**Background**

We are a small firm that builds welding cells to order, each for a single customer. Our welders now turn brackets and boxes by hand and often weld out of position. We need a column-type positioner with three servo axes that takes the work from above, lifts it, tilts it and turns it under the torch. We expect to build about ten a year.

**Goals**

- Carry 20 kg of degreased work, 320 to 400 mm long between flat gripped faces, with its centre of mass up to 100 mm below the grip.
- Lift 500 mm at 65 mm/s, tilt from 0 to 90 degrees at 60 degrees/s, and turn 180 degrees each way at 90 degrees/s. The full turn should be free at every tilt and height.
- Grip with at least 1.5 times the friction needed in any attitude.
- Keep hold of the work, and hold every axis, if power or air fails.
- Return to a position within 1 mm at the grip.
- Carry away 250 A of welding current without harm to the bearings.
- Let the next customer's gripping end go on the same axes.

**Constraints**

- Feet and anchors stand on a 1,000 x 600 mm plinth with M16 anchors.
- The machine and everything that swings stay within a bay 1,000 mm wide.
- Mass is at most 400 kg.
- Supplies are 415 V three-phase, 16 A, and air at 7 to 10 bar. The welder's work lead has a 13 mm bayonet plug.
- It works indoors, in spatter and grinding dust, behind the cell's fence. Opening the gate must give a controlled stop (category 1, EN 60204-1).
- Build cost is at most EUR 20,000 each, with no tooling that ten machines cannot pay for.

**Design reasoning**

## What hangs on the column

I estimate 68 kg for the carriage with its tilt drive, 33 kg for the beam with the turn drive, and 42 kg for the clamp. With 20 kg of work, the lift moves 163 kg, or 1.6 kN.

The work's centre lies 347 mm from the tilt axis, which gives 196 N x 0.347 m = 68 N m. The clamp, taken at 180 mm, adds 74 N m. Tilt therefore needs about 142 N m.

Work 320 mm long, set against the fixed jaws, has its middle 80 mm off the spindle. Turn must hold 16 N m for the work. The clamp's own offset is not counted, but the drive's other 98 N m would hold its 42 kg even 230 mm off the spindle.

## Choosing the layout

| Choice | Taken | Rejected, and why |
|---|---|---|
| Tilt support | Yoke with a bearing block at each end of a beam | One-sided arm: 95 kg at 275 mm puts 256 N m of bending on one bearing set |
| Tilt drive | Right-angle worm gearbox, motor pointing back | Coaxial drive: a 198 mm motor behind even a 100 mm reducer ends at x = 641; with 372 mm of clamp swing on the other side that is 1,013 mm, over the bay |
| Lift | Ball screw | Trapezoidal screw at 35 per cent efficiency: 1.8 kN from the same motor, against 1.6 kN of weight |
| Turn drive | Gearbox beside the spindle, 3:1 spur stage | The same gearbox on the spindle: its 25 mm bore leaves 2.5 mm of wall round a 20 mm hose bore, less than the 4 mm key seat |
| Clamp cylinder | 50 mm bore | 40 mm bore: 633 N pulling, against 830 N needed |

Tilt and turn axes cross. The tilt axis stands 385 mm ahead of the cover because the cylinder's tail swings at 372 mm.

## What each axis needs and gets

| Axis | Needs | Gets | Motor speed |
|---|---|---|---|
| Lift | 1.6 kN | 1.27 N m x 7.5 x 0.85 x 0.9 x 2π / 0.01 m = 4.6 kN | 2,925 rpm |
| Tilt | 142 N m | 4.9 x 90 x 0.65 = 287 N m | 900 rpm |
| Turn | 16 N m for the work | 1.27 x 50 x 3 x 0.6 = 114 N m | 2,250 rpm |
| Grip | 830 N | 1,649 mm² x 0.6 MPa = 990 N | – |

Lift and turn share one 400 W servo type, and worm gearboxes cost less than precision reducers. Both choices serve the cost aim.

## A column open at the front

The saddle runs behind the yellow cover, and spacers reach round the cover's edges to the head. Strip brushes close the two slots. The column is a U of 8 mm sides and a 5 mm back. With the head tilted forward the moment is about 960 N m; the two 164 mm deep sides alone carry it at 13 MPa.

Four size 25 guide blocks stand 150 mm apart in height. With all the weight at the tilt axis, and the 142 N m of tilt added, each sees about 2.9 kN against a rating of 26.5 kN.

At the foot of the stroke a pair of buffers meets 9 kN of peak thrust plus the weight. At 500 N/mm each they give 11 mm, and at neither end does steel meet steel before 15 mm.

To stay well under the mass limit, the arms are hollow. Each is a box of 6 mm plates and 4 mm webs, about 4 kg over its length, where a solid arm of the same outline weighs 18 kg.

## Taking the torque at the right block

Two 8 mm dowels at 41 mm radius carry the gearbox's reaction into the bearing block. At the 560 N m peak each takes 6.8 kN, or 136 MPa in shear. Their holes are reamed through adapter and block together, so the two stay a marked pair. The left bearing floats 1 mm each way, and its trunnion is bored for cables.

## Play in the turn

An 18-tooth pinion drives a 54-tooth gear of module 2.5. The gearbox bracket swings about a dowel to set the mesh. At the fixed pads, 268 mm out, 0.06 mm of tooth play becomes 0.24 mm. The gearbox's 6 arcmin, divided by three, adds 0.16 mm. The spindle runs in two opposed taper roller bearings, set by the lock nut through the gear.

## Holding the work

With the head tilted 60 degrees forward, each of the four pads carries 49 N of weight and 47 N from the work's moment, together 83 N as the two lie 60 degrees apart. A factor of 1.5 at a friction of 0.3 then asks for 83 x 1.5 / 0.3 = 415 N on each pad, or 830 N from the cylinder. It gives 495 N on each pad, a factor of 1.8. With the clamp turned as well, the weight of work and jaw can take load off the fixed pads, and the factor falls to about 1.5. A double check valve on the clamp shuts both cylinder ports if air or power fails, and spring brakes hold the axes. The jaw opens from 290 to 450 mm and runs on two 20 mm rods.

## Materials and processes at ten a year

Patterns and moulds would not pay, so frames are cut and welded, and only their seats are machined.

| Pieces | Material | Process and what it asks |
|---|---|---|
| Base, column, yoke, beam, clamp frames | S235 | Laser or saw, weld; stock left on the seats, most of them milled after welding |
| Bearing blocks, adapter, cartridge, disc | C45 | Mill or turn; the two bores of a block in one set-up |
| Trunnions, spindle, stub shaft | 42CrMo4 | Turn; mill key seats in those that pass torque |
| Gear and pinion | 16MnCr5 | Hob, case-harden, grind the running seats |
| Guards and cabinet | DC01 | Laser, bend, weld the cabinet and gear guard, paint |
| Hood on the base | 304, 2 mm | Laser, bend, weld |
| Nut bracket, rod supports | 6061-T6 | Mill from block |
| Pads | Phenolic laminate | Mill |

Motors, gearboxes, rails, ball screw, bearings, cylinder, valves, switchgear and brushes are bought.

## Lines through two turning joints

The cabinet sits on the column's back, which saves floor. One M40 conduit loops from its roof to the carriage. Lines for the beam pass through the left trunnion; two hoses and three switch leads go down the spindle.

Welding current enters a sprung contact in each fixed pad, crosses the clamp to the disc, and leaves at a brush on the disc's rim, ahead of the bearings. A lead of 50 mm² takes it to the socket on the carriage. From its run on the beam to its clip under the yoke it spans 197 to 235 mm over the whole tilt, and it lies about 260 mm long there, so it is never pulled straight.

## Building and servicing it

1. Weld, machine and paint the frames; bolt the column to the base.
2. Fit rails, ball screw and saddle. Centre the gearbox neck on the screw before fixing it.
3. Bolt on the yoke.
4. Build the clamp on its spindle, pass it up through the beam, set bearings and mesh, then add trunnions, blocks and tilt gearbox.
5. Bolt this head to the arms. Slide the front cover in from above, then fit cabinet, hood and cables.

The cover comes off the same way. A hatch in the hood reaches the air regulator. With its hoses and leads undone, the clamp comes off by six M8 screws at the hub, each turned out from under the beam to be reached. Four spare glands wait for the next clamp's sensors.

## Check against the brief

| Target | Verdict |
|---|---|
| 20 kg, 320 to 400 mm | Met; gap 290 to 450 mm, and the axes' sums above take 20 kg with its centre 100 mm below the grip. The grip factor has its own row |
| Strokes and speeds | Speeds, tilt and turn met by the ratings above; the full 500 mm of lift missed for work that hangs 84 mm or more below the pads |
| Full turn at every tilt and height | Missed in the lowest 80 mm, where the clamp would reach the hood; there it tilts only at turn 0. Above that, met for the clamp and for work within 436 mm of the tilt axis and 372 mm of the spindle's axis: about 12 mm clear of the cover, and 2 mm at the rear tilt stop |
| Grip factor 1.5 | About 1.5 at 6 bar and the worst tilt and turn; to be tested. The controller lets it lift only from 6 bar, as 5 bar would leave about 1.2, and the regulator is set to 6.5, which the 7 bar supply allows. What seal friction and the contacts' springs take off the grip, and the check valve off the pressure, is still to be measured. As all of it comes off a bare 1.5, the target is not shown: the cylinder must grow to the next bore, 63 mm, which pulls 1,682 N. That one is 15 mm longer, and its tail would meet the cover, so its stroke must shrink to 125 mm, which still opens the jaw to 415 mm. Oily work (friction 0.17) slips, at a factor of 0.85, so it must be degreased first |
| Hold without power or air | Check valve holds; leakage of the trapped air to be tested. The load asks 0.34 N m of the lift motor's brake, 1.6 N m of the tilt's and less of the turn's; the brakes' torque is not rated yet, and the order must state it |
| Return within 1 mm | To be tested; turn play is 0.4 mm, tilt play is not rated, and has to be agreed with the gearbox's maker at less than 8 arcmin, which together with the turn's play make 1 mm at the grip |
| 250 A | The brush is rated for it, and so is each contact, as one may have to carry the whole current; two of 125 A would have to share it evenly. The 50 mm² lead carries about 285 A without pause, where 35 mm² would carry 250 A only at 60 per cent duty. How the lead's bow lies as the beam tilts, and stray current in the bearings, to be tested |
| Other gripping ends | Met for ends with up to three sensors; terminals for more to be checked |
| Plinth 1,000 x 600 mm | Met, 830 x 522 mm, with four 18 mm holes for the anchors |
| Bay 1,000 mm | Met, 868 mm |
| Mass 400 kg | Estimated 290 kg; a tally by piece nears 330 kg; to be weighed |
| Supplies, work-lead plug | Met; 2.5 kW draws about 6 A of the 16 A at a power factor of 0.6, the air is set to 6.5 bar, and the socket takes the 13 mm plug |
| Spatter and dust | Lift, gears and motors are covered; the clamp's rods and hoses lie open, so covers for them have to be worked out, and tested. From the check valve to the cylinder's rod side runs steel pipe with screwed fittings at both ends, as spatter through a hose there would let the work fall |
| Controlled stop | Axes brake under power, torque drops after 0.5 s; stopping time to be tested |
| EUR 20,000 | Not costed; quotes and shop hours have to be added up before release. It needs no moulds or patterns, and is served by welded frames, worm gearboxes and the shared servo |

One more limit: at the foot of the stroke, work may hang only 84 mm below the pads before it meets the studs on the hood. The hood must move behind the column, which also frees the turn in the lowest 80 mm: the tilt axis then stays 766 − 100 = 666 mm above the deck, against a 436 mm sweep. Its place there, and the resistor's heat under the cabinet, have to be worked out.

Not yet in the model that follows:

- Hood: holds up release, as the base changes with it.
- Clamp cylinder of 63 mm bore and 125 mm stroke: holds up release, as its bracket changes with it.
- Covers for the clamp's rods and hoses: needed before the first machine welds.

design.py (build123d, millimetres) builds the pieces and their assembly, and ends with product, the parts list, where each made piece names the folder of its shop programs. Its other words: bodies: what moves as one, the first standing still; joins: how the copies of a body hold; joints: a tree, each at 0 in the pose drawn; holds_by: the pair that keeps a setting, or hand, or load; stops: copies that meet at the end of a range; couples: gears, screws, belts and cables; followers: pushed along until they touch; cables: drawn only; order: each copy with the way it comes from, and how far; show: about six seconds of the product at work; pushed: stays until it is moved on; bends: pressed aside as the other moves; carries: the load of its use; yearly: how many are made in a year; spec: the ratings, loads, sizes and flows of such a product; turn: leaves its place by turning; drives: what moves each axis; tools: tool points with their payload; unit: two parts of one bought reducer or screw; tolerances: datums, sizes and fits that matter, by piece. Part 1 of 7:

FILE: design.py
"""Column positioner with three servo axes (lift, tilt, turn) and a pneumatic clamp."""

import math
from functools import cache

from build123d import *


# x runs along the beam, y backwards from the face of the yellow cover, z up from the floor.

# ------------------------------------------------------------------ common sizes
SKIM = 1  # milled off a plate's seat after welding
SHEET_T, SHEET_R = 1.5, 1.5  # covers and cabinet; inside radius of their bends
GUARD_T, GUARD_GAP = 2.5, 3  # motor guards, and their distance from the motor
LEAD_IN = 0.8  # chamfer on turned edges and bore mouths
BREAK = 0.3  # on cut edges; plates and covers too large for the tumbler are dressed to it by hand
SLIP, WIDE_SLIP = 0.03, 0.08  # taken off a pilot or shaft that is pushed into its bore by hand; off one on a welded piece
TIGHT = 0.01  # added to a shaft under a pressed bearing ring (k5)
DOWEL_D, DOWEL_TIGHT = 8, 7.98  # reamed holes for the dowels: where they slip, and where they are pressed
PITCH = {3: 0.5, 4: 0.7, 5: 0.8, 6: 1, 8: 1.25, 10: 1.5, 12: 1.75, 16: 2}
CLEAR = {3: 3.4, 4: 4.5, 5: 5.5, 6: 6.6, 8: 9, 10: 11, 12: 13.5, 16: 17.5}
SINK = {4: 8, 5: 10, 6: 11, 8: 14, 10: 18}  # counterbores for socket heads
SOCKET_HEAD = {3: (5.5, 2.5), 4: (7, 3), 5: (8.5, 4), 6: (10, 5), 8: (13, 6), 10: (16, 8), 12: (18, 10)}  # diameter, key
WASHER = {8: (8.4, 16, 1.6), 12: (13, 24, 2.5), 16: (17, 30, 3)}
KEY = {18: (6, 6, 3.5), 20: (6, 6, 3.5), 25: (8, 7, 4), 35: (10, 8, 5), 40: (12, 8, 5)}  # DIN 6885 by shaft: width, height, depth in the shaft
CABLE_HOLE, CABLE_WAY = 30, 44  # a hole for a grommet, and the room round its flange
CLIP_T, CLIP_W, CLIP_TAB, CLIP_REACH = 1.5, 12, 2, 8  # P-clips: band, width, tab, from the screw to the bundle

# ------------------------------------------------------------------ base
DECK_Z, DECK_T = 100, 5
BASE_W, BASE_L, BASE_FRONT = 370, 825, -290
BASE_Y = BASE_FRONT + BASE_L / 2
TUBE, TUBE_WALL, TUBE_R = 70, 3, 6
TUBE_X, TUBE_Z = (BASE_W - TUBE) / 2, DECK_Z - DECK_T - TUBE / 2
CROSS_TUBE_Y = (-205, 495)
FOOT_Y = (-245, 250, 495)
FOOT_D, FOOT_T, FOOT_STUD = 90, 10, 45
BOSS_D, BOSS_L, BOSS_COLLAR_D, BOSS_COLLAR = 24, 16, 36, 6
OUTRIGGER_Y, OUTRIGGER_Z = (280, 440), 32
OUTRIGGER_L, OUTRIGGER_W, OUTRIGGER_T, CHEEK_T, CHEEK_H, CHEEK_TIP, ANCHOR_D = 76, 86, 12, 10, 56, 22, 18
EARTH_PAD, EARTH_PAD_Y = (60, 24, 10), -90
PEDESTAL_W, PEDESTAL_L, PEDESTAL_H, PEDESTAL_WALL, PEDESTAL_Y = 330, 260, 126, 6, 140
PEDESTAL_TOP_W, PEDESTAL_TOP_L, PEDESTAL_TOP_T = 480, 296, 20 - SKIM
PLATE_T = 15 - SKIM  # foot plate, cross pads and top plate
PEDESTAL_HOLE_X, AIR_INLET_X, PEDESTAL_HOLE_Z = -50, -110, 165
PEDESTAL_TOP_Z = DECK_Z + PEDESTAL_H + PEDESTAL_TOP_T
DECK_WINDOW, FOOT_WINDOW = (230, 210), (190, 120)  # cable ways under and over the pedestal

HOOD_W, HOOD_L, HOOD_TOP, HOOD_FRONT, HOOD_T, HOOD_R = 340, 300, 395, -432, 2, 10
HOOD_Z = DECK_Z + HOOD_T
HOOD_H, HOOD_Y = HOOD_TOP - HOOD_Z, HOOD_FRONT + HOOD_L / 2
RIM, RIM_REAR, RIM_PITCH, RIM_NOTCH = 20, 67, 45, 100
RIM_X = (HOOD_W + RIM) / 2
RIM_HOLE_Y = [HOOD_FRONT + 30 + k * RIM_PITCH for k in range(8)]
HOOD_SCREWS = [(s * RIM_X, y) for s in (-1, 1) for y in RIM_HOLE_Y[3::2]]
HOOD_EAR_H = 147
HATCH, HATCH_LAP, HATCH_Z = (220, 190), 20, 255  # opening in the left wall, to set and drain the regulator
HOOD_STUDS = [(102, -390), (-93, -156), (146, -237)]  # x, y on the roof
REGULATOR_AT, REGULATOR_PITCH = (-26, 287), 45  # x, z of the two bolts in the front
EARTH_BOLT_AT, SIDE_BOLT_AT = (-85, 137), (-214, 328)  # x, z in the front; y, z in the right wall
SILL_SCREW_Z = 112  # in the middle of the front
RESISTOR_Y, RESISTOR_PITCH = -262, 200

# ------------------------------------------------------------------ column and lift
COLUMN_Z = PEDESTAL_TOP_Z + PLATE_T
COLUMN_W, COLUMN_FRONT, COLUMN_BACK, COLUMN_TOP = 244, 46, 215, 1500
COLUMN_H = COLUMN_TOP - PLATE_T - COLUMN_Z
SIDE_T, BACK_T, RIB_T, LAND = 8, 5, 8, 6
INNER_W, INNER_BACK = COLUMN_W - 2 * SIDE_T, COLUMN_BACK - BACK_T
FOOT_PLATE_W, FOOT_PLATE_L, FOOT_PLATE_Y = 450, 280, 136
COLUMN_BOLTS = [(s * 195, y) for s in (-1, 1) for y in (30, 112, 154, 244)]
COLUMN_DOWELS = [(s * 150, 244) for s in (-1, 1)]
GUSSET_W, GUSSET_H, GUSSET_Y = 92, 215, (80, 186)
RIB_Z = (540, 900, 1150)
COVER_W, COVER_Z, COVER_RETURN, COVER_SCREW_X, COVER_SCREW_END = 256, 368, 12, 108, 60
COVER_H = COLUMN_TOP - PLATE_T - COVER_Z
COVER_SCREW_Z = (COVER_Z + COVER_SCREW_END, COVER_Z + COVER_H - COVER_SCREW_END)
APRON_T, APRON_H, LUG, TOP_HOLE_X = 10, 185, (28, 44), 118
TOP_TAB_H = 58  # leaves a finger 28 above the saddle at the buffers (ISO 13854)
APRON_BACK = SHEET_T + APRON_T
BRUSH_L, BRUSH_Z, BRUSH_W, BRUSH_T, BRISTLE_T, BRISTLE_ROOT, BRUSH_PITCH = 980, 936, 14, 4, 1.5, 4, 300  # strip brushes shut the slots that the saddle runs in
BRUSH_Y, BRUSH_SCREW_Z = COLUMN_FRONT + BRUSH_W / 2, [(k - 1.5) * BRUSH_PITCH for k in range(4)]
BRUSH_SLOT_L = 7  # the holder's slots give each screw 1.5 either way along it

STROKE, OVERRUN = 500, 5
RAIL_X, RAIL_Z, RAIL_L, RAIL_SEAT_Y = 80, 1025, 780, 76  # size 25 profile rail
RAIL_W, RAIL_H, RAIL_PITCH, RAIL_HOLES, RAIL_SINK = 23, 22, 60, 13, 9
GUIDE_H, GUIDE_W, GUIDE_L, GUIDE_GAP, GUIDE_PITCH, GUIDE_Z = 40, 48, 84, 5.5, 35, (1200, 1350)
BAR_T, BAR_STEP, BAR_INNER = 20, 3, 62
BAR_BACK = RAIL_SEAT_Y - BAR_STEP + BAR_T
# Inductive switches, from the middle of the rail. A guide block's steel body covers a limit switch 2 past the stroke, and the home switch 24 below the top
LIMIT_X, LIMIT_Z, HOME_Z, LIMIT_GAP = 21, 356, 330, 1
SCREW_Y = 80
SCREW_D, SCREW_LEAD, JOURNAL_D, JOURNAL_L, JOURNAL_THREAD, DRIVE_END_D, DRIVE_END_L = 32, 10, 25, 65, 18, 20, 30
NUT_D, NUT_L, NUT_FLANGE_D, NUT_FLANGE_T, NUT_FLATS, NUT_PCD = 50, 90, 80, 12, 62, 65
NUT_HOLES = [(NUT_PCD / 2 * math.cos(math.radians(a)), NUT_PCD / 2 * math.sin(math.radians(a))) for a in (0, 45, 135, 180, 225, 315)]
SCREW_BEARING = (25, 52, 15)  # 7205 and 6205
SUPPORT_W, SUPPORT_FRONT, SUPPORT_SEAT, SUPPORT_H, SUPPORT_LIP = 104, 37, 45, 50, 10
SUPPORT_SCREW_X, SUPPORT_DOWEL_X, SUPPORT_SINK, LIP_D, CAP_D, CAP_T, CAP_PCD = 40, 20, 14, 44, 74, 6, 64
BUFFER_D, BUFFER_H, BUFFER_AT = 20, 25, (42, 30)  # a pair gives 11 under peak thrust and weight, and has 15 before steel meets steel
NUT_BRACKET_H, NUT_BRACKET_BACK, NUT_BRACKET_Z, NUT_BRACKET_SCREWS, NUT_RECESS_D = 80, 44, 1263, (76, 50), NUT_FLANGE_D + 1
TOP_SUPPORT_Z = NUT_BRACKET_Z + NUT_BRACKET_H + OVERRUN + BUFFER_H
LOW_SUPPORT_Z = NUT_BRACKET_Z - STROKE - OVERRUN - BUFFER_H
SCREW_TOP, SCREW_LOW = TOP_SUPPORT_Z + SUPPORT_LIP, LOW_SUPPORT_Z - SUPPORT_LIP - 2  # its two shoulders
SLEEVE_L = 18
CROSS_PAD_H, CROSS_PAD_Y, CROSS_PAD_SEAT = 70, SCREW_Y + SUPPORT_SEAT, SUPPORT_W + 4
COUPLING_D, COUPLING_HUB, COUPLING_GAP = 40, 25, 16
COUPLING_Z = SCREW_TOP + JOURNAL_L + DRIVE_END_L
NECK_H, NECK_D, NECK_BORE, NECK_PILOT, NECK_PCD = 44, 68, 48, 56, 92
NECK_FOOT_D, NECK_FOOT_T, NECK_TOP_D, NECK_TOP_T = 116, 8, 110, 12
SKIRT_D, SKIRT_L = 54, 50  # the neck reaches down round the coupling as its guard
# The neck floats 1 each way on the top plate: it is centred on the ball screw by a ring round the coupling hub, and then screwed fast
NECK_FLOAT, NECK_WASHER = 1, (6.4, 18, 1.6)  # ISO 7093
NECK_HOLE = 6 + 2 * NECK_FLOAT
LIFT_BOX_Z = COLUMN_TOP + NECK_H
LIFT_GUARD_X, LIFT_GUARD_Y, LIFT_GUARD_SCREWS = -6, 150, [(12, 165), (12, 197)]

# Worm gearboxes as bought. The output axis is z, the worm runs along y at x = -centres.
LIFT_BOX = dict(centres=40, ratio=7.5, foot=20, height=58, nose=46, back=66, half=46, bore=18, bearing=(30, 55, 13), wheel=61, pilot=NECK_PILOT, fins=6, holes=[(33, 33), (33, -33), (-18, 36), (-18, -36)])
TURN_BOX = dict(centres=50, ratio=50, foot=0, height=70, nose=50, back=78, half=52, bore=25, bearing=(40, 68, 15), wheel=77, pilot=60, fins=6, holes=[(40, 42), (40, -42), (-24, 43), (-24, -43)])
WORM_BEARING, MOTOR_FLANGE_D, MOTOR_FLANGE_L, BOX_SINK = (20, 32, 7), 80, 12, 10  # 6804
# Servo motors as bought, with brake and encoder; hidden by their guards
SMALL_SERVO = dict(frame=60, length=126, cap=24, pilot=50, pcd=70, bolt=5, flange=7, shaft=14, shaft_l=30, sockets=(90, 113))
LARGE_SERVO = dict(frame=100, length=198, cap=33, pilot=95, pcd=115, bolt=8, flange=10, shaft=22, shaft_l=38, sockets=(110, 145))
SOCKET_H, SOCKET_D, PLUG_L, ANGLED_PLUG = 8, (17, 12), (40, 22), (30, 50)  # power and encoder; height and reach of the angled power plug

# ------------------------------------------------------------------ carriage
AXIS_Y, AXIS_Z = -385, 1266  # where tilt and turn cross; the cylinder's tail swings 13 clear of the cover
CARRIAGE_W, CARRIAGE_H, CARRIAGE_Z = 326, 264, 1263
SADDLE_BACK, SADDLE_PLATE_T = RAIL_SEAT_Y - GUIDE_H, 15 - 2 * SKIM
SADDLE_FRONT = SADDLE_BACK - SADDLE_PLATE_T
SPACER_W, SPACER_T = 25, 32
SPACER_X = (CARRIAGE_W - SPACER_W) / 2
HEAD_BOLT_Z, HEAD_DOWEL_Z = (-110, 89, 117), 0  # from the middle of the carriage
HEAD_T = 12 - SKIM
HEAD_FRONT = SADDLE_FRONT - SPACER_T - HEAD_T
YOKE_H, YOKE_T, WEB_T, WEB_R, WEB_INSET = 140, 6, 4, 6, 10
YOKE_ROOT, YOKE_DEPTH, ARM_INNER, ARM_OUTER = 140, 109, 245, 305
YOKE_RIB_X, YOKE_RIB_T = (-130, -65, 0, 65, 130), 6
CONDUIT_D, CONDUIT_AT, CONDUIT_SCREW_Z, CONDUIT_T = 40, (-199, 45, 1345), (1300, 1326), 3
RETURN_SOCKET_D, RETURN_SOCKET_X = 24, -248  # takes the welder's work lead, beside the conduit
# Cable clips; y counts from the head plate
YOKE_CLIP_D, YOKE_LANE, YOKE_CLIP_X = 18, -95, (-150, 20, 162, 275)  # the tilt motor's leads, under the yoke
RETURN_CLIP_D, RETURN_LANE, RETURN_CLIP_Y = 18, -215, -105  # the welding return and a switch lead, under the yoke beside the left arm
RETURN_BOW = 50  # the welding return rises off its stud and runs along the beam by this much: its slack for the whole tilt
ARM_CLIP_D, ARM_CLIP_Y = 22, (-120, -215)  # the beam's lines, along the left arm

# ------------------------------------------------------------------ tilt; y and z count from the tilt axis
BLOCK_X, BLOCK_T, BLOCK_W, BLOCK_H, BLOCK_FOOT_T, BLOCK_FOOT_H = 250, 50, 90, 100, 20, 160
BLOCK_SEAT = BLOCK_W / 2 + BLOCK_FOOT_T
BLOCK_SCREW_X, BLOCK_SCREW_Z, BLOCK_BORE = 14, 66, 60
TILT_BEARING, BEARING_COVER_D, BEARING_COVER_T, BEARING_SPIGOT, BEARING_COVER_PCD = (40, 68, 15), 90, 8, 3, 79  # 6008
BEARING_FLOAT = 1  # on each side of the left bearing; shims fill it at the right one
BEARING_SEAT_L = BEARING_SPIGOT + TILT_BEARING[2] + 2 * BEARING_FLOAT
ARM_PAD_W, ARM_PAD_T, ARM_PAD_X = 70, 20 - SKIM, BLOCK_X + BLOCK_T / 2
ARM_PAD_NOTCH = (9, 24)  # the rear gearbox screw backs out into it
ARM_L = HEAD_FRONT - AXIS_Y - BLOCK_SEAT - ARM_PAD_T
SWITCH, FLAT_SWITCH, SWITCH_PITCH = (45, 22, 19), (30.5, 18, 10), 12  # inductive switches for the turn and the tilt
FLAT_SWITCH_TAIL, FLAT_SWITCH_SPOT, FLAT_SWITCH_SINK = 5, 18, 3  # from its screw holes to its rear end, and to where it senses
# Each end plate carries two screw heads. One passes 3 from its switch, which trips 2 degrees past the end of the tilt;
# the other meets a stop on the arm pad at TILT_OVERRUN
TILT, TILT_OVERRUN = 90, 3
TILT_STOP_T, TILT_STOP_SINK, TILT_STOP_Z, TILT_STOP_FACE = 20, 9, (24, -12), (53, 70)  # its screws along the arm pad; its face from the tilt axis
TILT_SWITCH_AT, TILT_DOG = (-38, 14), 43  # along the arm pad and from its back; from the tilt axis, both ways
BEAM, BEAM_WALL, BEAM_R, BEAM_L = 110, 6, 8, 412
END_PLATE, END_PLATE_T = 118, 12 - SKIM
BEAM_END = BEAM_L / 2 + END_PLATE_T
SLOT_X, SLOT_L, SLOT_W = -140, 76, 24
CLIP_X, CLIP_Z = -70, (16, -36)
BEAM_CLIP_D, BEAM_LANE, BEAM_CLIP_X = 16, 36, (-60, 100)  # the turn motor's leads, along the rear wall
TRUNNION_FLANGE_D, TRUNNION_FLANGE_T, TRUNNION_PILOT, TRUNNION_PILOT_L, TRUNNION_PCD = 100, 14, 50, 6, 76
TRUNNION_COLLAR, TRUNNION_SEAT_L, TRUNNION_NECK, TRUNNION_BORE = 48, 22, 39, 28
TRUNNION_BUSH = (25, TRUNNION_BORE, 21.5, 35, 1.5)  # lines each mouth for the cables: bore, outside, length, flange and its thickness
BEARING_X = BLOCK_X + BEARING_SPIGOT + BEARING_FLOAT
CIRCLIP_GROOVE = (37.5, 1.85)  # DIN 471 for a shaft of 40
POINTER_Z, POINTER_T = (24, 43), 2
ADAPTER_NECK_D, ADAPTER_NECK_L, ADAPTER_D, ADAPTER_T, ADAPTER_SQUARE = 110, 25, 174, 18, 62
ADAPTER_DOWEL_Z = 41  # two dowels carry the torque into the block
TILT_BOX_X = BLOCK_X + BLOCK_T + ADAPTER_NECK_L + ADAPTER_T
# The tilt gearbox as bought; x counts from the face of its output flange.
TILT_FLANGE_D, TILT_FLANGE_T, TILT_PILOT, TILT_PCD = 180, 12, 115, 150
TILT_MID, TILT_W, TILT_HALF, TILT_LOW, TILT_HIGH = 82, 96, 75, 78, 114
TILT_CENTRES, TILT_INPUT_Z, TILT_STAGE_L, TILT_MOTOR_FLANGE_D, TILT_MOTOR_FLANGE_T = 80, 20, 30, 140, 10
TILT_BORE, TILT_HUB_L, TILT_WHEEL_D, TILT_WHEEL_BEARING = 35, 114, 126, (50, 80, 16)
TILT_WORM_RATIO, TILT_STAGE_RATIO = 30, 3
TILT_MOTOR_Y = TILT_HALF + TILT_STAGE_L + TILT_MOTOR_FLANGE_T
TILT_HUB_END = TILT_BOX_X + TILT_MID + TILT_HUB_L / 2
TILT_GUARD_SCREWS = [(-11, 66), (11, 66)]  # x, z from the motor's axis

# ------------------------------------------------------------------ turn; y and z count from the tilt axis
TAPER_BEARING, TAPER_CUP, SEAL_D, SEAL_T = (40, 68, 19), 14.5, 55, 8  # 32008
CARTRIDGE_D, CARTRIDGE_LOW, CARTRIDGE_FLANGE_D, CARTRIDGE_FLANGE_T, CARTRIDGE_SEAT_L = 84, -60, 118, 6, 28
CARTRIDGE_TOP = BEAM / 2 + CARTRIDGE_FLANGE_T
CARTRIDGE_SCREWS = [(sx * 43, sy * 26) for sx in (-1, 1) for sy in (-1, 1)]
LOW_CUP_Z, TOP_CUP_Z = CARTRIDGE_LOW + CARTRIDGE_SEAT_L, CARTRIDGE_TOP - CARTRIDGE_SEAT_L
HUB_TOP, GEAR_Z = LOW_CUP_Z - TAPER_BEARING[2], TOP_CUP_Z + TAPER_BEARING[2]
MODULE, GEAR_TEETH, PINION_TEETH, BACKLASH, GEAR_HUB_L, GEAR_FACE = 2.5, 54, 18, 0.03, 12, 18
PINION_Y = -MODULE * (GEAR_TEETH + PINION_TEETH) / 2
GEAR_TOP = GEAR_Z + GEAR_HUB_L + GEAR_FACE
DISC_D, DISC_T, DISC_TOP, DISC_SPIGOT, DISC_BORE = 240, 15, -96, 60, 30
HUB_D, HUB_T, HUB_PILOT, HUB_PILOT_L, HUB_BOSS_D, HUB_BOSS_L, HUB_PCD, HUB_DOWEL_R = 160, 8, 80, 4, 70, 25, 125, 49
HUB_RIB_L, HUB_RIB_T = 43, 8
SPINDLE_D, SPINDLE_BORE, SPINDLE_HEAD_D, SPINDLE_HEAD_T, SPINDLE_THREAD_L = 40, 20, 54, 8, 12
SPINDLE_Z, SPINDLE_TOP = DISC_TOP - HUB_PILOT_L, GEAR_TOP + 11
SPINDLE_BUSH = (18, SPINDLE_BORE, 17, 26, 1)  # lines each mouth for the hoses
HUB_KEY, GEAR_KEY = (SPINDLE_D, -72, 36), (SPINDLE_D, 66.5, 28)  # shaft, z, length
GEAR_KEY_SEAT = (*GEAR_KEY[:2], GEAR_KEY[2] + KEY[SPINDLE_D][0])  # the gear's key is square-ended, and bears over its whole length
# A screw head on the disc passes the home switch. Half a turn from 0, either way, it pushes a pawl on the beam's rear aside: the pawl's tail
# leaves the limit switch 3 degrees past the end of the turn, and its arm meets a screw head at TURN_OVERRUN
TURN, TURN_OVERRUN = 180, 5
DOG_R, DOG_H, TURN_SWITCH_AT = 90, 10.8, (68, -42)  # the dog's height is that below its chamfer
STOP_BLOCK, STOP_BLOCK_T, STOP_STEP_Z, TURN_LIMIT_Z = [(40, -58), (40, -36), (26, 20)], 25, -4, 8  # half of its outline
PAWL_Z, PAWL_T, PAWL_BOSS_D, PAWL_ARM, PAWL_TAIL, PAWL_STOP_R = -24, 12, 26, (16, 63), (22, 42), 32  # arm and tail: width, length
PIVOT_D, PIVOT_L, WAVE_T = 12, 20, 0.5  # ISO 7379 shoulder screw, and the DIN 137 washer that keeps the pawl where it was left
PIVOT_SINK = PIVOT_L - WASHER[PIVOT_D][2] - PAWL_T - WAVE_T
DOG_ASIDE, DOG_BELOW = DOG_R * math.sin(math.radians(TURN_OVERRUN)) + SOCKET_HEAD[12][0] / 2, PAWL_Z - DISC_TOP - DOG_H
PAWL_SWING = math.degrees(math.atan2(DOG_ASIDE, DOG_BELOW) + math.asin(PAWL_ARM[0] / 2 / math.hypot(DOG_ASIDE, DOG_BELOW)))
# The earth brush takes the welding current off the disc's rim, ahead of all bearings
EARTH_BRUSH, EARTH_BRUSH_X, EARTH_BRUSH_TOP, EARTH_BRUSH_SCREWS, SHOE_D, SHOE_Y = (40, 50, 34), -86, -22, [(-12, -34), (12, -34)], 16, 14
SHELF_W, SHELF_FRONT, SHELF_T, SHELF_TOP, SHELF_GUSSET_X, SHELF_SEAT_Y = 100, -165, 12 - SKIM, 46, 17, -74
BRACKET_TOP, BRACKET_FLANGE, BRACKET_SOLE, BRACKET_POCKET, BRACKET_HEEL, BRACKET_RIB = 97, 12, 8, 18, -78, 6
BRACKET_SCREWS = [(s * x, y) for s in (-1, 1) for x, y in ((40, -105), (20, -134))]
BRACKET_DOWEL = (40, 3)  # from the pinion: the bracket swings about it, 0.2 each way at the pinion, to take the play out of the mesh
GEAR_GUARD_Z, GEAR_GUARD_H, GEAR_GUARD_SCREW_Y = 76, 18, (-141, -88)
GEAR_GUARD_R, GEAR_GUARD_CORNER, GEAR_GUARD_KNEE = 78, 32, (-57, -30)
TRAY_SCREWS = [(-69, 0), (69, 0)]  # the tray shuts the gear in from below
TURN_GUARD_X, TURN_GUARD_END, TURN_GUARD_SCREWS = 96, 218, [(106, 14), (128, 14)]
JBOX, JBOX_DEPTH, JBOX_LID, JBOX_WALL, JBOX_X = 130, 72, 18, 4, 123
JBOX_SCREWS, JBOX_LID_PITCH = (88, 72), 108
JBOX_GLANDS = [(depth, 22 * k) for depth in (48, 24) for k in range(-2, 3)]  # from the beam's face, z
JBOX_INLETS = [(20, -26), (20, -48)]
SPARE_GLANDS = (3, 4, 7, 8)  # plugged, for the sensors of other clamps
VALVE_PLATE, VALVE_PLATE_X, VALVE_Y, VALVE_PLATE_PITCH = (96, 26, 15), 130, -110, 70
VALVE, VALVE_X, VALVE_SCREWS, VALVE_PORT_PITCH, VALVE_COIL_L = (56, 20, 24), 136, [(-23, -6), (23, 6)], 18, 26

# ------------------------------------------------------------------ clamp; y and z count from the tilt axis
CLAMP_L, CLAMP_W, CLAMP_T, FRAME, FRAME_WALL, FRAME_R = 556, 272, 10, 25, 2, 4
CLAMP_PAD_L, CLAMP_PAD_T = 212, 12 - SKIM
FRAME_TOP = DISC_TOP - DISC_T - CLAMP_PAD_T
CLAMP_Z = FRAME_TOP - FRAME - CLAMP_T  # underside of the plate
ROD_D, ROD_L, ROD_X, ROD_Y, ROD_DROP = 20, 390, -73, 105, 22
ROD_SUPPORT, ROD_SUPPORT_PITCH, ROD_SUPPORT_SINK = (50, 42, 18), 35, 10
ROD_HEIGHT, ROD_SEAT_L, ROD_SEAT_R = ROD_DROP + SKIM, 42, 10.5  # the supports stand in milled seats, against a shoulder
ROD_SHOULDER_Y = ROD_Y - ROD_SUPPORT[0] / 2
ROD_SUPPORT_X = [ROD_X + s * (ROD_L - ROD_SUPPORT[2]) / 2 for s in (-1, 1)]
BUSH_W, BUSH_L, BUSH_H, BUSH_CENTRE, BUSH_PITCH, BUSH_X = 54, 50, 41, 21, 40, (-224, -148)  # SC20UU
BUSH_SEAT_Z, BUSH_SEAT_Y, BUSH_SINK = CLAMP_Z - ROD_DROP - BUSH_CENTRE, ROD_Y - BUSH_W / 2 - 0.5, 6  # the bushes find their line on the rods
JAW_PLATE_L, JAW_PLATE_W, JAW_T = 134, 264, 12
JAW_Z = BUSH_SEAT_Z + SKIM - JAW_T  # underside of the plate
JAW_X = sum(BUSH_X) / 2
JAW_BAR_X, JAW_BAR_W, JAW_BAR_H = -234, 244, 62
PAD, PAD_Y, PAD_PITCH = (76, 52, 12), 90, (48, 32)
PAD_Z = JAW_Z - JAW_BAR_H + PAD[1] / 2
CYLINDER_X, CYLINDER_DROP, CYLINDER_STROKE, CYLINDER_E, CYLINDER_TG, CYLINDER_COLLAR, CYLINDER_CAP = 102, 39, 160, 65, 46.5, 40, 33  # ISO 15552, bore 50
CYLINDER_Z, CYLINDER_L = CLAMP_Z - CYLINDER_DROP, 106 + CYLINDER_STROKE
ROD_SHOULDER_X = CYLINDER_X - 37 - CYLINDER_STROKE
FLOAT_L, THIN_NUT, JAW_LUG, JAW_NOTCH = 52, 8, (44, 38, 15), 44
JAW_LUG_X = ROD_SHOULDER_X - THIN_NUT - FLOAT_L
CYLINDER_BRACKET, CYLINDER_GUSSET_Y, CUSHION_DROP = (144, 78, 12), 68, 20
FIXED_JAW_X, FIXED_JAW_Y, FIXED_JAW_W, FIXED_JAW_H, FIXED_JAW_T = 250, 88, 62, 105, 10
FIXED_FOOT = (-42, 34)  # from the jaw's face
FIXED_JAW_SCREWS, FIXED_JAW_STEP = [(-28, -16), (-28, 16), (21, 0)], 25
FIXED_PAD_H, FIXED_PAD_T, FIXED_PAD_SCREW_Z = 96, 10, (40, 82)  # from the lower edge
CONTACT_Z, CONTACT_HOLE, CONTACT_PROUD = 18, 17, 2  # a sprung copper tip reaches the work through each fixed pad
HOSE_SLOT = (145, -50, 66, 22)  # x, y, length, width
CHECK_VALVE, CHECK_VALVE_AT, CHECK_VALVE_SCREWS = (50, 48, 22), (175, 32), [(18, -16), (-8, 16)]  # lies inside the frame

# ------------------------------------------------------------------ cabinet
CABINET_W, CABINET_H, CABINET_D, CABINET_Z, CABINET_RIM, CABINET_RIM_T, LID_LIP = 420, 480, 138, 840, 24, 2, 14
GASKET_W, GASKET_T, GASKET_IN, LID_GAP = 8, 3, 14, 2  # the lid seats on its nuts, with the foam squeezed by a third
BAY, BAY_Z, BAY_LAP = (336, 262, 110), 83, 8  # deepens the lid over the drives and their plugs
CABINET_SCREWS = [(sx * 95, sz * 195) for sx in (-1, 1) for sz in (-1, 1)]  # x, z from its middle
CABINET_HOLE_Z = -175
LID_SCREWS = [(s * (CABINET_W / 2 - 8), z) for s in (-1, 1) for z in (-190, 0, 190)] + [(0, s * (CABINET_H / 2 - 8)) for s in (-1, 1)]
CORNER_SCREWS = [(s * 194, 218) for s in (-1, 1)]  # in the wall toward the column
PANEL, PANEL_GAP = (366, 420, 6), 3
PANEL_Y = COLUMN_BACK + SHEET_T + PANEL_GAP + PANEL[2]
DRIVE_X, DRIVE_Z, DRIVE_PITCH, DRIVE_D = {"tilt": -95, "turn": -15, "lift": 50}, 95, 168, 175
DIN_Z, DIN_L, DIN_PITCH = -85, 350, 334
DIN_DEVICES = {"Circuit breaker": (-127, 54, 85, 70), "Contactor": (-76, 45, 80, 86), "Power supply": (-28, 40, 100, 110), "Safety relay": (8, 22, 100, 110), "PLC": (70, 96, 90, 76), "Terminal row": (138, 32, 56, 46)}  # x, width, height, depth
BOARD, BOARD_AT, BOARD_HOLES, STANDOFF = (100, 84, 1.6), (131, 95), (92, 76), 10
BOARD_CHANNELS, BOARD_SUPPLY_X, BOARD_PLC_X = {"lift": 28, "turn": 0, "tilt": -28}, 30, -10  # its terminals, seen from the parts' side
ROOF_CONDUIT, ROOF_GLANDS, FLOOR_INLET, CELL_INLETS = (-170, 305), [(50, 262), (50, 296)], (80, 250), [(26, 240), (40, 280)]  # x, y
EARTH_STUD_AT, LID_STUD_AT, LOCK_WASHER = (120, 310), (150, -160), (5.1, 9.2, 1.2)  # x, y in the floor; x, z in the lid
STOP_BUTTON_Z, ISOLATOR_Z, FAN_Z, FAN_PITCH, WALL_PARTS_Y = 160, 60, -160, 71.5, 280
VENT_D, VENT_Z, FILTER, FILTER_T, MAT_D, MAT_T = 76, 40, 86, 10, 80, 6  # the air comes in at the fan and leaves by the bay, through a filter each

PX, NX, PY, NY, PZ, NZ = (1, 0, 0), (-1, 0, 0), (0, 1, 0), (0, -1, 0), (0, 0, 1), (0, 0, -1)
LOW, HIGH, CORNER = (Align.CENTER, Align.CENTER, Align.MIN), (Align.CENTER, Align.CENTER, Align.MAX), (Align.MIN,) * 3
BOTH = (-1, 1)


# ================================================================== features that many pieces share
def at(x, y, z, up=PZ, right=None):
    """A place whose z points along up; on upright faces its y points to the sky."""
    return Plane((x, y, z), right or {PZ: PX, NZ: PX, NY: PX, PY: NX, PX: PY, NX: NY}[up], up).location


def circle(pcd, count, start=0):
    return [(pcd / 2 * math.cos(a), pcd / 2 * math.sin(a)) for a in (math.radians(start + 360 * k / count) for k in range(count))]


def grid(across, along):
    return [(sx * across / 2, sy * along / 2) for sx in BOTH for sy in BOTH]


def on(z, points):
    return [(x, y, z) for x, y in points]


def brick(x0, x1, y0, y1, z0, z1, mode=Mode.ADD):
    with Locations((min(x0, x1), min(y0, y1), min(z0, z1))):
        Box(abs(x1 - x0), abs(y1 - y0), abs(z1 - z0), align=CORNER, mode=mode)


def holes(places, d, depth):
    with Locations(*places):
        Cylinder(d / 2, depth, align=HIGH, mode=Mode.SUBTRACT)


def pointed_holes(places, d, depth):
    """The full diameter to depth, and the point of a 118 degree drill beyond it."""
    holes(places, d, depth)
    with Locations(*[place * Pos(0, 0, -depth) for place in places]):
        Cone(0.1, d / 2, 0.3 * d, align=HIGH, mode=Mode.SUBTRACT)


def break_cut_edges(sheet, t, edge):
    """Chamfers both sides of the cut rims of a sheet of thickness t; with edge 0 it stays as cut."""
    rims = [face for face in sheet.faces() if any(abs(e.length - t) < 0.01 for e in face.edges())]
    if edge:
        chamfer([e for face in rims for e in face.edges() if abs(e.length - t) > 0.01], edge)


def tap_drill(d, pitch=None):
    return round(d - (pitch or PITCH[d]), 1)


def blind_taps(places, d, depth):
    """Thread to depth, and the core hole two pitches further."""
    holes(places, d, depth)
    holes(places, tap_drill(d), depth + 2 * PITCH[d])


def counterbores(places, d, depth, sink):
    holes(places, CLEAR[d], depth)
    holes(places, SINK[d], sink)


def countersinks(places, d, depth):
    """For ISO 10642 heads, which are 2.24 d across."""
    holes(places, CLEAR[d], depth)
    with Locations(*places):
        Cone(d / 2, 1.12 * d, 0.62 * d, align=HIGH, mode=Mode.SUBTRACT)


def seat(place, d, depth):
    """A bored seat with a lead-in."""
    holes([place], d, depth)
    with Locations(place):
        Cone(d / 2, d / 2 + LEAD_IN, LEAD_IN, align=HIGH, mode=Mode.SUBTRACT)


def half_section(outside, inside=(), start=0, edge=LEAD_IN):
    """Corners (radius, z) of a turned piece. outside and inside are steps (diameter, length) from z = start; outer corners are chamfered."""

    def stairs(steps):
        z, corners = start, []
        for d, length in steps:
            corners += [Vector(d / 2, z), Vector(d / 2, z + length)]
            z += length
        return corners

    ring = stairs(outside) + stairs(inside or [(0, sum(length for _, length in outside))])[::-1]
    corners = []
    for before, corner, after in zip(ring[-1:] + ring, ring, ring[1:] + ring[:1]):
        a, b = corner - before, after - corner
        cut = min(edge, a.length / 3, b.length / 3)
        if corner.X > 0 and a.cross(b).Z > 0 and cut > 0.15:
            corners += [corner - a.normalized() * cut, corner + b.normalized() * cut]
        else:
            corners.append(corner)
    return [(round(c.X, 3), round(c.Y, 3)) for c in corners]


def spun(corners):
    with BuildSketch(Plane.XZ) as section:
        Polygon(*corners, align=None)
    return section.sketch


def turned(corners):
    with BuildPart() as piece:
        revolve(spun(corners), Axis.Z)
    return piece.part


def flat(corners, thickness):
    with BuildPart() as piece:
        with BuildSketch():
            Polygon(*corners, align=None)
        extrude(amount=thickness, dir=PZ)
    return piece.part


def gusset(foot, height, top, toe, thickness):
    return flat([(0, 0), (foot, 0), (foot, toe), (top, height), (0, height)], thickness)


def strip(plane, middle, t=SHEET_T, r=SHEET_R):
    """Section of bent sheet, along the corners of its middle line."""
    points = [Vector(p) for p in middle]
    ways = [(b - a).normalized() for a, b in zip(points, points[1:])]
    normals = [Vector(-w.Y, w.X) for w in ways]
    offsets = [(a + b) * (t / 2 / (1 + a.dot(b))) for a, b in zip(normals[:1] + normals, normals + normals[-1:])]
    with BuildSketch(plane) as section:
        Polygon(*[p - o for p, o in zip(points, offsets)], *[p + o for p, o in zip(points, offsets)][::-1], align=None)
        for point, offset, a, b in zip(points[1:-1], offsets[1:-1], ways, ways[1:]):
            inward = offset if a.cross(b).Z > 0 else -offset
            fillet(section.vertices().sort_by_distance(point + inward)[0], r)
            fillet(section.vertices().sort_by_distance(point - inward)[0], r + t)
    return section.sketch


def box_tube(side, wall, r):
    with BuildSketch(Plane.YZ) as section:
        RectangleRounded(side, side, r)
        RectangleRounded(side - 2 * wall, side - 2 * wall, r - wall, mode=Mode.SUBTRACT)
    return section.sketch


def key_seat(d, z, length):
    """Pocket for a round-ended key, on the +x side of a shaft."""
    width, _, depth = KEY[d]
    with BuildSketch(Plane.YZ.offset(d / 2 - depth)) as pocket:
        with Locations((0, z)):
            SlotOverall(length, width, rotation=90)
    extrude(pocket.sketch, amount=depth + 1, mode=Mode.SUBTRACT)


def clip_eye(d):
    """The middle of the bundle in a P-clip, from its screw's seat."""
    return d / 2 + CLIP_REACH, 0, d / 2 + CLIP_T


def keyway_reach(d):
    _, height, depth = KEY[d]
    return d / 2 + height - depth + 0.3


def keyway(d, z0, z1):
    brick(0, keyway_reach(d), -KEY[d][0] / 2, KEY[d][0] / 2, z0, z1, Mode.SUBTRACT)


def gear_outline(teeth, z):
    """Involute teeth of 20 degrees, one of them on +x."""
    pitch, pressure = MODULE * teeth / 2, math.radians(20)
    base, tip, root = pitch * math.cos(pressure), pitch + MODULE, pitch - 1.25 * MODULE

    def flank(r, tooth, side):
        roll = math.acos(min(base / r, 1))
        half = (math.pi * MODULE / 2 - BACKLASH) / (2 * pitch) + math.tan(pressure) - pressure - math.tan(roll) + roll
        angle = 2 * math.pi * tooth / teeth + side * half
        return r * math.cos(angle), r * math.sin(angle)

    radii = [max(base, root) + (tip - max(base, root)) * f for f in (0, 0.1, 0.3, 0.6, 1)]
    with BuildSketch(Plane.XY.offset(z)) as outline:
        with BuildLine():
            for k in range(teeth):
                for side in BOTH:
                    Spline(*[flank(r, k, side) for r in radii])
                    if root < base:
                        Line(flank(root, k, side), flank(base, k, side))
                RadiusArc(flank(tip, k, -1), flank(tip, k, 1), -tip)
                RadiusArc(flank(root, k, 1), flank(root, k + 1, -1), -root)
        make_face()
    return outline.sketch


# ================================================================== base
def make_base_tube():
    with BuildPart() as tube:
        extrude(box_tube(TUBE, TUBE_WALL, TUBE_R), amount=BASE_L / 2, both=True)
        chamfer([edge for end in tube.faces().filter_by(Axis.X) for edge in end.edges()], BREAK)
        holes([at(y - BASE_Y, 0, -TUBE / 2, NZ) for y in FOOT_Y], BOSS_D + 0.5, 2 * TUBE_WALL)
    return tube.part


def make_cross_tube():
    with BuildPart() as tube:
        extrude(box_tube(TUBE, TUBE_WALL, TUBE_R), amount=BASE_W / 2 - TUBE, both=True)
        holes([at(0, 0, -TUBE / 2, NZ)], 7, 2 * TUBE_WALL)  # vent for welding
    return tube.part


FOOT_BOSS = half_section([(BOSS_COLLAR_D, BOSS_COLLAR), (BOSS_D, BOSS_L)], [(16, BOSS_COLLAR + BOSS_L)], -BOSS_COLLAR)


def make_foot_boss():
    return turned(FOOT_BOSS)


def make_deck(edge=BREAK):
    with BuildPart() as deck:
        with BuildSketch():
            Rectangle(BASE_W, BASE_L)
            with Locations((0, PEDESTAL_Y - BASE_Y)):
                RectangleRounded(*DECK_WINDOW, 20, mode=Mode.SUBTRACT)
        extrude(amount=DECK_T)
        break_cut_edges(deck, DECK_T, edge)
        holes([(x, y - BASE_Y, DECK_T) for x, y in HOOD_SCREWS], 4, DECK_T)
        holes([(s * RESISTOR_PITCH / 2, RESISTOR_Y - BASE_Y, DECK_T) for s in BOTH], 4, DECK_T)
    return deck.part


def make_outrigger():
    with BuildPart() as plate:
        Box(OUTRIGGER_L, OUTRIGGER_W, OUTRIGGER_T, align=(Align.MIN, Align.CENTER, Align.MIN))
        holes([(OUTRIGGER_L - 32, 0, OUTRIGGER_T)], ANCHOR_D, OUTRIGGER_T)  # for an M16 floor anchor
    return plate.part


def make_outrigger_cheek():
    return gusset(OUTRIGGER_L, CHEEK_H, 22, CHEEK_TIP, CHEEK_T)


def make_earthing_pad():
    with BuildPart() as pad:
        Box(*EARTH_PAD, align=LOW)
        holes([(0, 0, EARTH_PAD[2])], 8, EARTH_PAD[2])  # for the bond to the plant's earth
    return pad.part


def make_pedestal_end(edge=BREAK):
    with BuildPart() as wall:
        Box(PEDESTAL_W, PEDESTAL_H, PEDESTAL_WALL, align=(Align.CENTER, Align.MIN, Align.MIN))
        holes([(PEDESTAL_HOLE_X, PEDESTAL_HOLE_Z - DECK_Z, PEDESTAL_WALL)], CABLE_HOLE, PEDESTAL_WALL)
        break_cut_edges(wall, PEDESTAL_WALL, edge)
        holes([(AIR_INLET_X, PEDESTAL_HOLE_Z - DECK_Z, PEDESTAL_WALL)], 12, PEDESTAL_WALL)
    return wall.part


def make_pedestal_side():
    with BuildPart() as wall:
        Box(PEDESTAL_L - 2 * PEDESTAL_WALL, PEDESTAL_H, PEDESTAL_WALL, align=(Align.CENTER, Align.MIN, Align.MIN))
    return wall.part


def make_pedestal_top(edge=BREAK):
    with BuildPart() as plate:
        with BuildSketch():
            RectangleRounded(PEDESTAL_TOP_W, PEDESTAL_TOP_L, 8)
            RectangleRounded(PEDESTAL_W - 70, PEDESTAL_L - 70, 20, mode=Mode.SUBTRACT)
        extrude(amount=PEDESTAL_TOP_T)
        holes([(x, y - FOOT_PLATE_Y, PEDESTAL_TOP_T) for x, y in COLUMN_BOLTS], 16, PEDESTAL_TOP_T)
        holes([(x, y - FOOT_PLATE_Y, PEDESTAL_TOP_T) for x, y in COLUMN_DOWELS], DOWEL_TIGHT, PEDESTAL_TOP_T)
        break_cut_edges(plate, PEDESTAL_TOP_T, edge)
    return plate.part


def make_hood_rim(edge=BREAK):
    with BuildPart() as rim:
        with BuildSketch():
            with Locations((0, (RIM_REAR - RIM) / 2)):
                RectangleRounded(HOOD_W + 2 * RIM, HOOD_L + RIM + RIM_REAR, 6)
            RectangleRounded(HOOD_W - 16, HOOD_L - 16, 6, mode=Mode.SUBTRACT)
            with Locations((-HOOD_W / 2, RIM_NOTCH - HOOD_L / 2)):  # the left strip begins further back
                Rectangle(2 * RIM, 2 * RIM_NOTCH, align=Align.MAX, mode=Mode.SUBTRACT)
        extrude(amount=HOOD_T)
        holes([(RIM_X, y - HOOD_Y, HOOD_T) for y in RIM_HOLE_Y] + [(x, y - HOOD_Y, HOOD_T) for x, y in HOOD_SCREWS if x < 0], CLEAR[4], HOOD_T)
        holes([(k * RIM_PITCH, -(HOOD_L + RIM) / 2, HOOD_T) for k in range(-3, 4)], CLEAR[4], HOOD_T)
        break_cut_edges(rim, HOOD_T, edge)
    return rim.part


HATCH_SCREWS = grid(HATCH[0] + HATCH_LAP, HATCH[1] - HATCH_LAP)


def make_hood_wrapper():
    x, z = (HOOD_W - HOOD_T) / 2, HOOD_H - HOOD_T / 2
    with BuildPart() as wrapper:
        extrude(strip(Plane.XZ, [(-x, 0), (-x, z), (x, z), (x, 0)], HOOD_T, HOOD_R), amount=HOOD_L / 2 - HOOD_T, both=True)
        holes([(x, y - HOOD_Y, HOOD_H) for x, y in HOOD_STUDS], CLEAR[5], HOOD_T)
        holes([at(HOOD_W / 2, SIDE_BOLT_AT[0] - HOOD_Y, SIDE_BOLT_AT[1] - HOOD_Z, PX)], CLEAR[8], HOOD_T)
        with BuildSketch(Plane.YZ.offset(-HOOD_W / 2)):
            with Locations((0, HATCH_Z - HOOD_Z)):
                RectangleRounded(*HATCH, 12)
        extrude(amount=HOOD_T, mode=Mode.SUBTRACT)
        holes([at(-HOOD_W / 2, y, HATCH_Z - HOOD_Z + z, NX) for y, z in HATCH_SCREWS], 6.4, HOOD_T)  # for M5 clinch nuts
    return wrapper.part


def make_hood_hatch():
    with BuildPart() as hatch:
        with BuildSketch():
            RectangleRounded(HATCH[0] + 2 * HATCH_LAP, HATCH[1] + HATCH_LAP, 6)
            with Locations((0, 40)):  # vents for the braking resistor
                with GridLocations(105, 18, 2, 5):
                    SlotOverall(90, 6, mode=Mode.SUBTRACT)
        extrude(amount=HOOD_T)
        holes(on(HOOD_T, HATCH_SCREWS), CLEAR[5], HOOD_T)
    return hatch.part


def make_hood_front(edge=BREAK):
    with BuildPart() as front:
        with BuildSketch() as outline:
            Rectangle(HOOD_W, HOOD_H, align=(Align.CENTER, Align.MIN))
            fillet(outline.vertices().group_by(Axis.Y)[-1], HOOD_R + HOOD_T)
        extrude(amount=HOOD_T)
        break_cut_edges(front, HOOD_T, edge)
        bolts = [(REGULATOR_AT[0] + s * REGULATOR_PITCH / 2, REGULATOR_AT[1]) for s in BOTH] + [EARTH_BOLT_AT]
        holes([(x, z - HOOD_Z, HOOD_T) for x, z in bolts], CLEAR[8], HOOD_T)
        holes([(0, SILL_SCREW_Z - HOOD_Z, HOOD_T)], CLEAR[4], HOOD_T)
    return front.part


def make_hood_back(edge=BREAK):
    with BuildPart() as back:
        with BuildSketch() as outline:
            Rectangle(HOOD_W, HOOD_H, align=(Align.CENTER, Align.MIN))
            with Locations((HOOD_W / 2, HOOD_H)):
                Rectangle(RIM, HOOD_EAR_H, align=(Align.MIN, Align.MAX))
            fillet(outline.vertices().group_by(Axis.Y)[-1].sort_by(Axis.X)[0], HOOD_R + HOOD_T)
            fillet(outline.vertices().group_by(Axis.X)[-1], 4)
        extrude(amount=HOOD_T)
        break_cut_edges(back, HOOD_T, edge)
        holes([(RIM_X, HOOD_H - HOOD_EAR_H / 2 + k * RIM_PITCH, HOOD_T) for k in (-1, 0, 1)], CLEAR[4], HOOD_T)
        holes([(PEDESTAL_HOLE_X, PEDESTAL_HOLE_Z - HOOD_Z, HOOD_T)], CABLE_HOLE, HOOD_T)
    return back.part


# ================================================================== column
def make_foot_plate(edge=BREAK):
    """Drawn with its milled underside up."""
    with BuildPart() as plate:
        with BuildSketch():
            RectangleRounded(FOOT_PLATE_W, FOOT_PLATE_L, 8)
            RectangleRounded(*FOOT_WINDOW, 20, mode=Mode.SUBTRACT)
        extrude(amount=PLATE_T)
        break_cut_edges(plate, PLATE_T, edge)
        holes([(x, FOOT_PLATE_Y - y, PLATE_T) for x, y in COLUMN_BOLTS], CLEAR[16], PLATE_T)
        holes([(x, FOOT_PLATE_Y - y, PLATE_T) for x, y in COLUMN_DOWELS], DOWEL_D, PLATE_T)
    return plate.part


def make_column_side():
    """The front edge is set back between two tabs, so that the saddle passes behind the cover."""
    tab = COLUMN_H - TOP_TAB_H
    with BuildPart() as plate:
        add(flat([(APRON_BACK, 0), (INNER_BACK, 0), (INNER_BACK, COLUMN_H), (APRON_BACK, COLUMN_H), (APRON_BACK, tab), (COLUMN_FRONT, tab), (COLUMN_FRONT, APRON_H), (APRON_BACK, APRON_H)], SIDE_T))
        holes([(BRUSH_Y, BRUSH_Z + z - COLUMN_Z, SIDE_T) for z in BRUSH_SCREW_Z], 4, SIDE_T)
    return plate.part


def make_column_back(edge=BREAK):
    with BuildPart() as back:
        Box(COLUMN_W + 2 * LAND, COLUMN_H, BACK_T, align=(Align.CENTER, Align.MIN, Align.MIN))
        break_cut_edges(back, BACK_T, edge)
        holes([(x, CABINET_Z + z - COLUMN_Z, BACK_T) for x, z in CABINET_SCREWS], 5, BACK_T)
        holes([(0, CABINET_Z + CABINET_HOLE_Z - COLUMN_Z, BACK_T)], CABLE_WAY, BACK_T)
    return back.part


def make_column_rib():
    depth, relief = INNER_BACK - BAR_BACK, SCREW_Y + NUT_BRACKET_BACK + 10 - BAR_BACK
    with BuildPart() as rib:
        with BuildSketch():
            Rectangle(INNER_W, depth, align=(Align.CENTER, Align.MIN))
            RectangleRounded(2 * BAR_INNER, 2 * relief, 8, mode=Mode.SUBTRACT)  # the nut bracket passes here
            with Locations((0, (depth + relief) / 2)):
                SlotOverall(INNER_W - 50, 44, mode=Mode.SUBTRACT)  # cable way
        extrude(amount=RIB_T)
    return rib.part


RAIL_SCREW_Z = [(k - (RAIL_HOLES - 1) / 2) * RAIL_PITCH for k in range(RAIL_HOLES)]

def make_rail_bar():
    """The rail's middle is x = 0; it lies against the shoulder on +x."""
    with BuildPart() as bar:
        brick(BAR_INNER - RAIL_X, INNER_W / 2 - RAIL_X, -RAIL_L / 2, RAIL_L / 2, 0, BAR_T)
        brick(BAR_INNER - RAIL_X, RAIL_W / 2, -RAIL_L / 2, RAIL_L / 2, BAR_T - BAR_STEP, BAR_T, Mode.SUBTRACT)
        holes([(0, z, BAR_T) for z in RAIL_SCREW_Z], 6, BAR_T)
        holes([(LIMIT_X, s * z, BAR_T) for s in BOTH for z in (LIMIT_Z, HOME_Z)], 8, BAR_T)  # M8 x 1; the same bar serves left and right
    return bar.part


def make_cross_pad():
    with BuildPart() as pad:
        Box(INNER_W, CROSS_PAD_H, PLATE_T + SKIM, align=LOW)
        brick(-CROSS_PAD_SEAT / 2, CROSS_PAD_SEAT / 2, -CROSS_PAD_H / 2, CROSS_PAD_H / 2, PLATE_T, PLATE_T + SKIM, Mode.SUBTRACT)
        holes([(s * SUPPORT_SCREW_X, 0, PLATE_T) for s in BOTH], 10, PLATE_T)
        holes([(s * SUPPORT_DOWEL_X, 0, PLATE_T) for s in BOTH], DOWEL_TIGHT, PLATE_T)
    return pad.part


def make_top_plate():
    """The screw's axis is the origin."""
    with BuildPart() as plate:
        brick(-COLUMN_W / 2 - LAND, COLUMN_W / 2 + LAND, APRON_BACK - SCREW_Y, COLUMN_BACK + LAND - SCREW_Y, 0, PLATE_T)
        holes([(0, 0, PLATE_T)], SKIRT_D + 2 * NECK_FLOAT, PLATE_T)
        blind_taps([at(s * TOP_HOLE_X, APRON_BACK - SCREW_Y, PLATE_T / 2, NY) for s in BOTH], 5, 8)
        holes(on(PLATE_T, circle(NECK_PCD, 4)), 6, PLATE_T)
        holes([(x, y - SCREW_Y, PLATE_T) for x, y in LIFT_GUARD_SCREWS], 5, PLATE_T)
    return plate.part


def make_apron():
    with BuildPart() as apron:
        Box(COLUMN_W, APRON_H, APRON_T, align=(Align.CENTER, Align.MIN, Align.MIN))
        holes([(s * COVER_SCREW_X, COVER_SCREW_Z[0] - COLUMN_Z, APRON_T) for s in BOTH], 5, APRON_T)
    return apron.part


def make_cover_lug():
    with BuildPart() as lug:
        Box(*LUG, APRON_T, align=LOW)
        holes([(0, 0, APRON_T)], 5, APRON_T)
    return lug.part


def make_column_gusset():
    return gusset(GUSSET_W, GUSSET_H, 18, 30, RIB_T)


def make_front_cover(edge=BREAK):
    x = (COVER_W - SHEET_T) / 2
    with BuildPart() as cover:
        extrude(strip(Plane.XY, [(-x, COVER_RETURN), (-x, SHEET_T / 2), (x, SHEET_T / 2), (x, COVER_RETURN)]), amount=COVER_H, dir=PZ)
        break_cut_edges(cover, SHEET_T, edge)
        holes([at(s * COVER_SCREW_X, 0, z - COVER_Z, NY) for s in BOTH for z in COVER_SCREW_Z], CLEAR[5], SHEET_T)
    return cover.part


# ================================================================== lift drive
def make_screw_support():
    """z = 0 is the face toward the nut; the bearings go in from the other face."""
    with BuildPart() as block:
        brick(-SUPPORT_W / 2, SUPPORT_W / 2, -SUPPORT_FRONT, SUPPORT_SEAT, 0, SUPPORT_H)
        seat((0, 0, SUPPORT_H), SCREW_BEARING[1], SUPPORT_H - SUPPORT_LIP)
        holes([(0, 0, SUPPORT_H)], LIP_D, SUPPORT_H)
        blind_taps(on(SUPPORT_H, circle(CAP_PCD, 4, 45)), 5, 12)
        blind_taps([at(s * BUFFER_AT[0], BUFFER_AT[1], 0, NZ) for s in BOTH], 6, 10)
        counterbores([at(s * SUPPORT_SCREW_X, -SUPPORT_FRONT, SUPPORT_H / 2, NY) for s in BOTH], 10, SUPPORT_FRONT + SUPPORT_SEAT, SUPPORT_SINK)
        holes([at(s * SUPPORT_DOWEL_X, SUPPORT_SEAT, SUPPORT_H / 2, PY) for s in BOTH], DOWEL_D, 12)
    return block.part


CAP_SPIGOT = SUPPORT_H - SUPPORT_LIP - 2 * SCREW_BEARING[2]
SUPPORT_CAP = half_section([(SCREW_BEARING[1] - SLIP, CAP_SPIGOT), (CAP_D, CAP_T)], [(LIP_D, CAP_SPIGOT + CAP_T)], -CAP_SPIGOT)
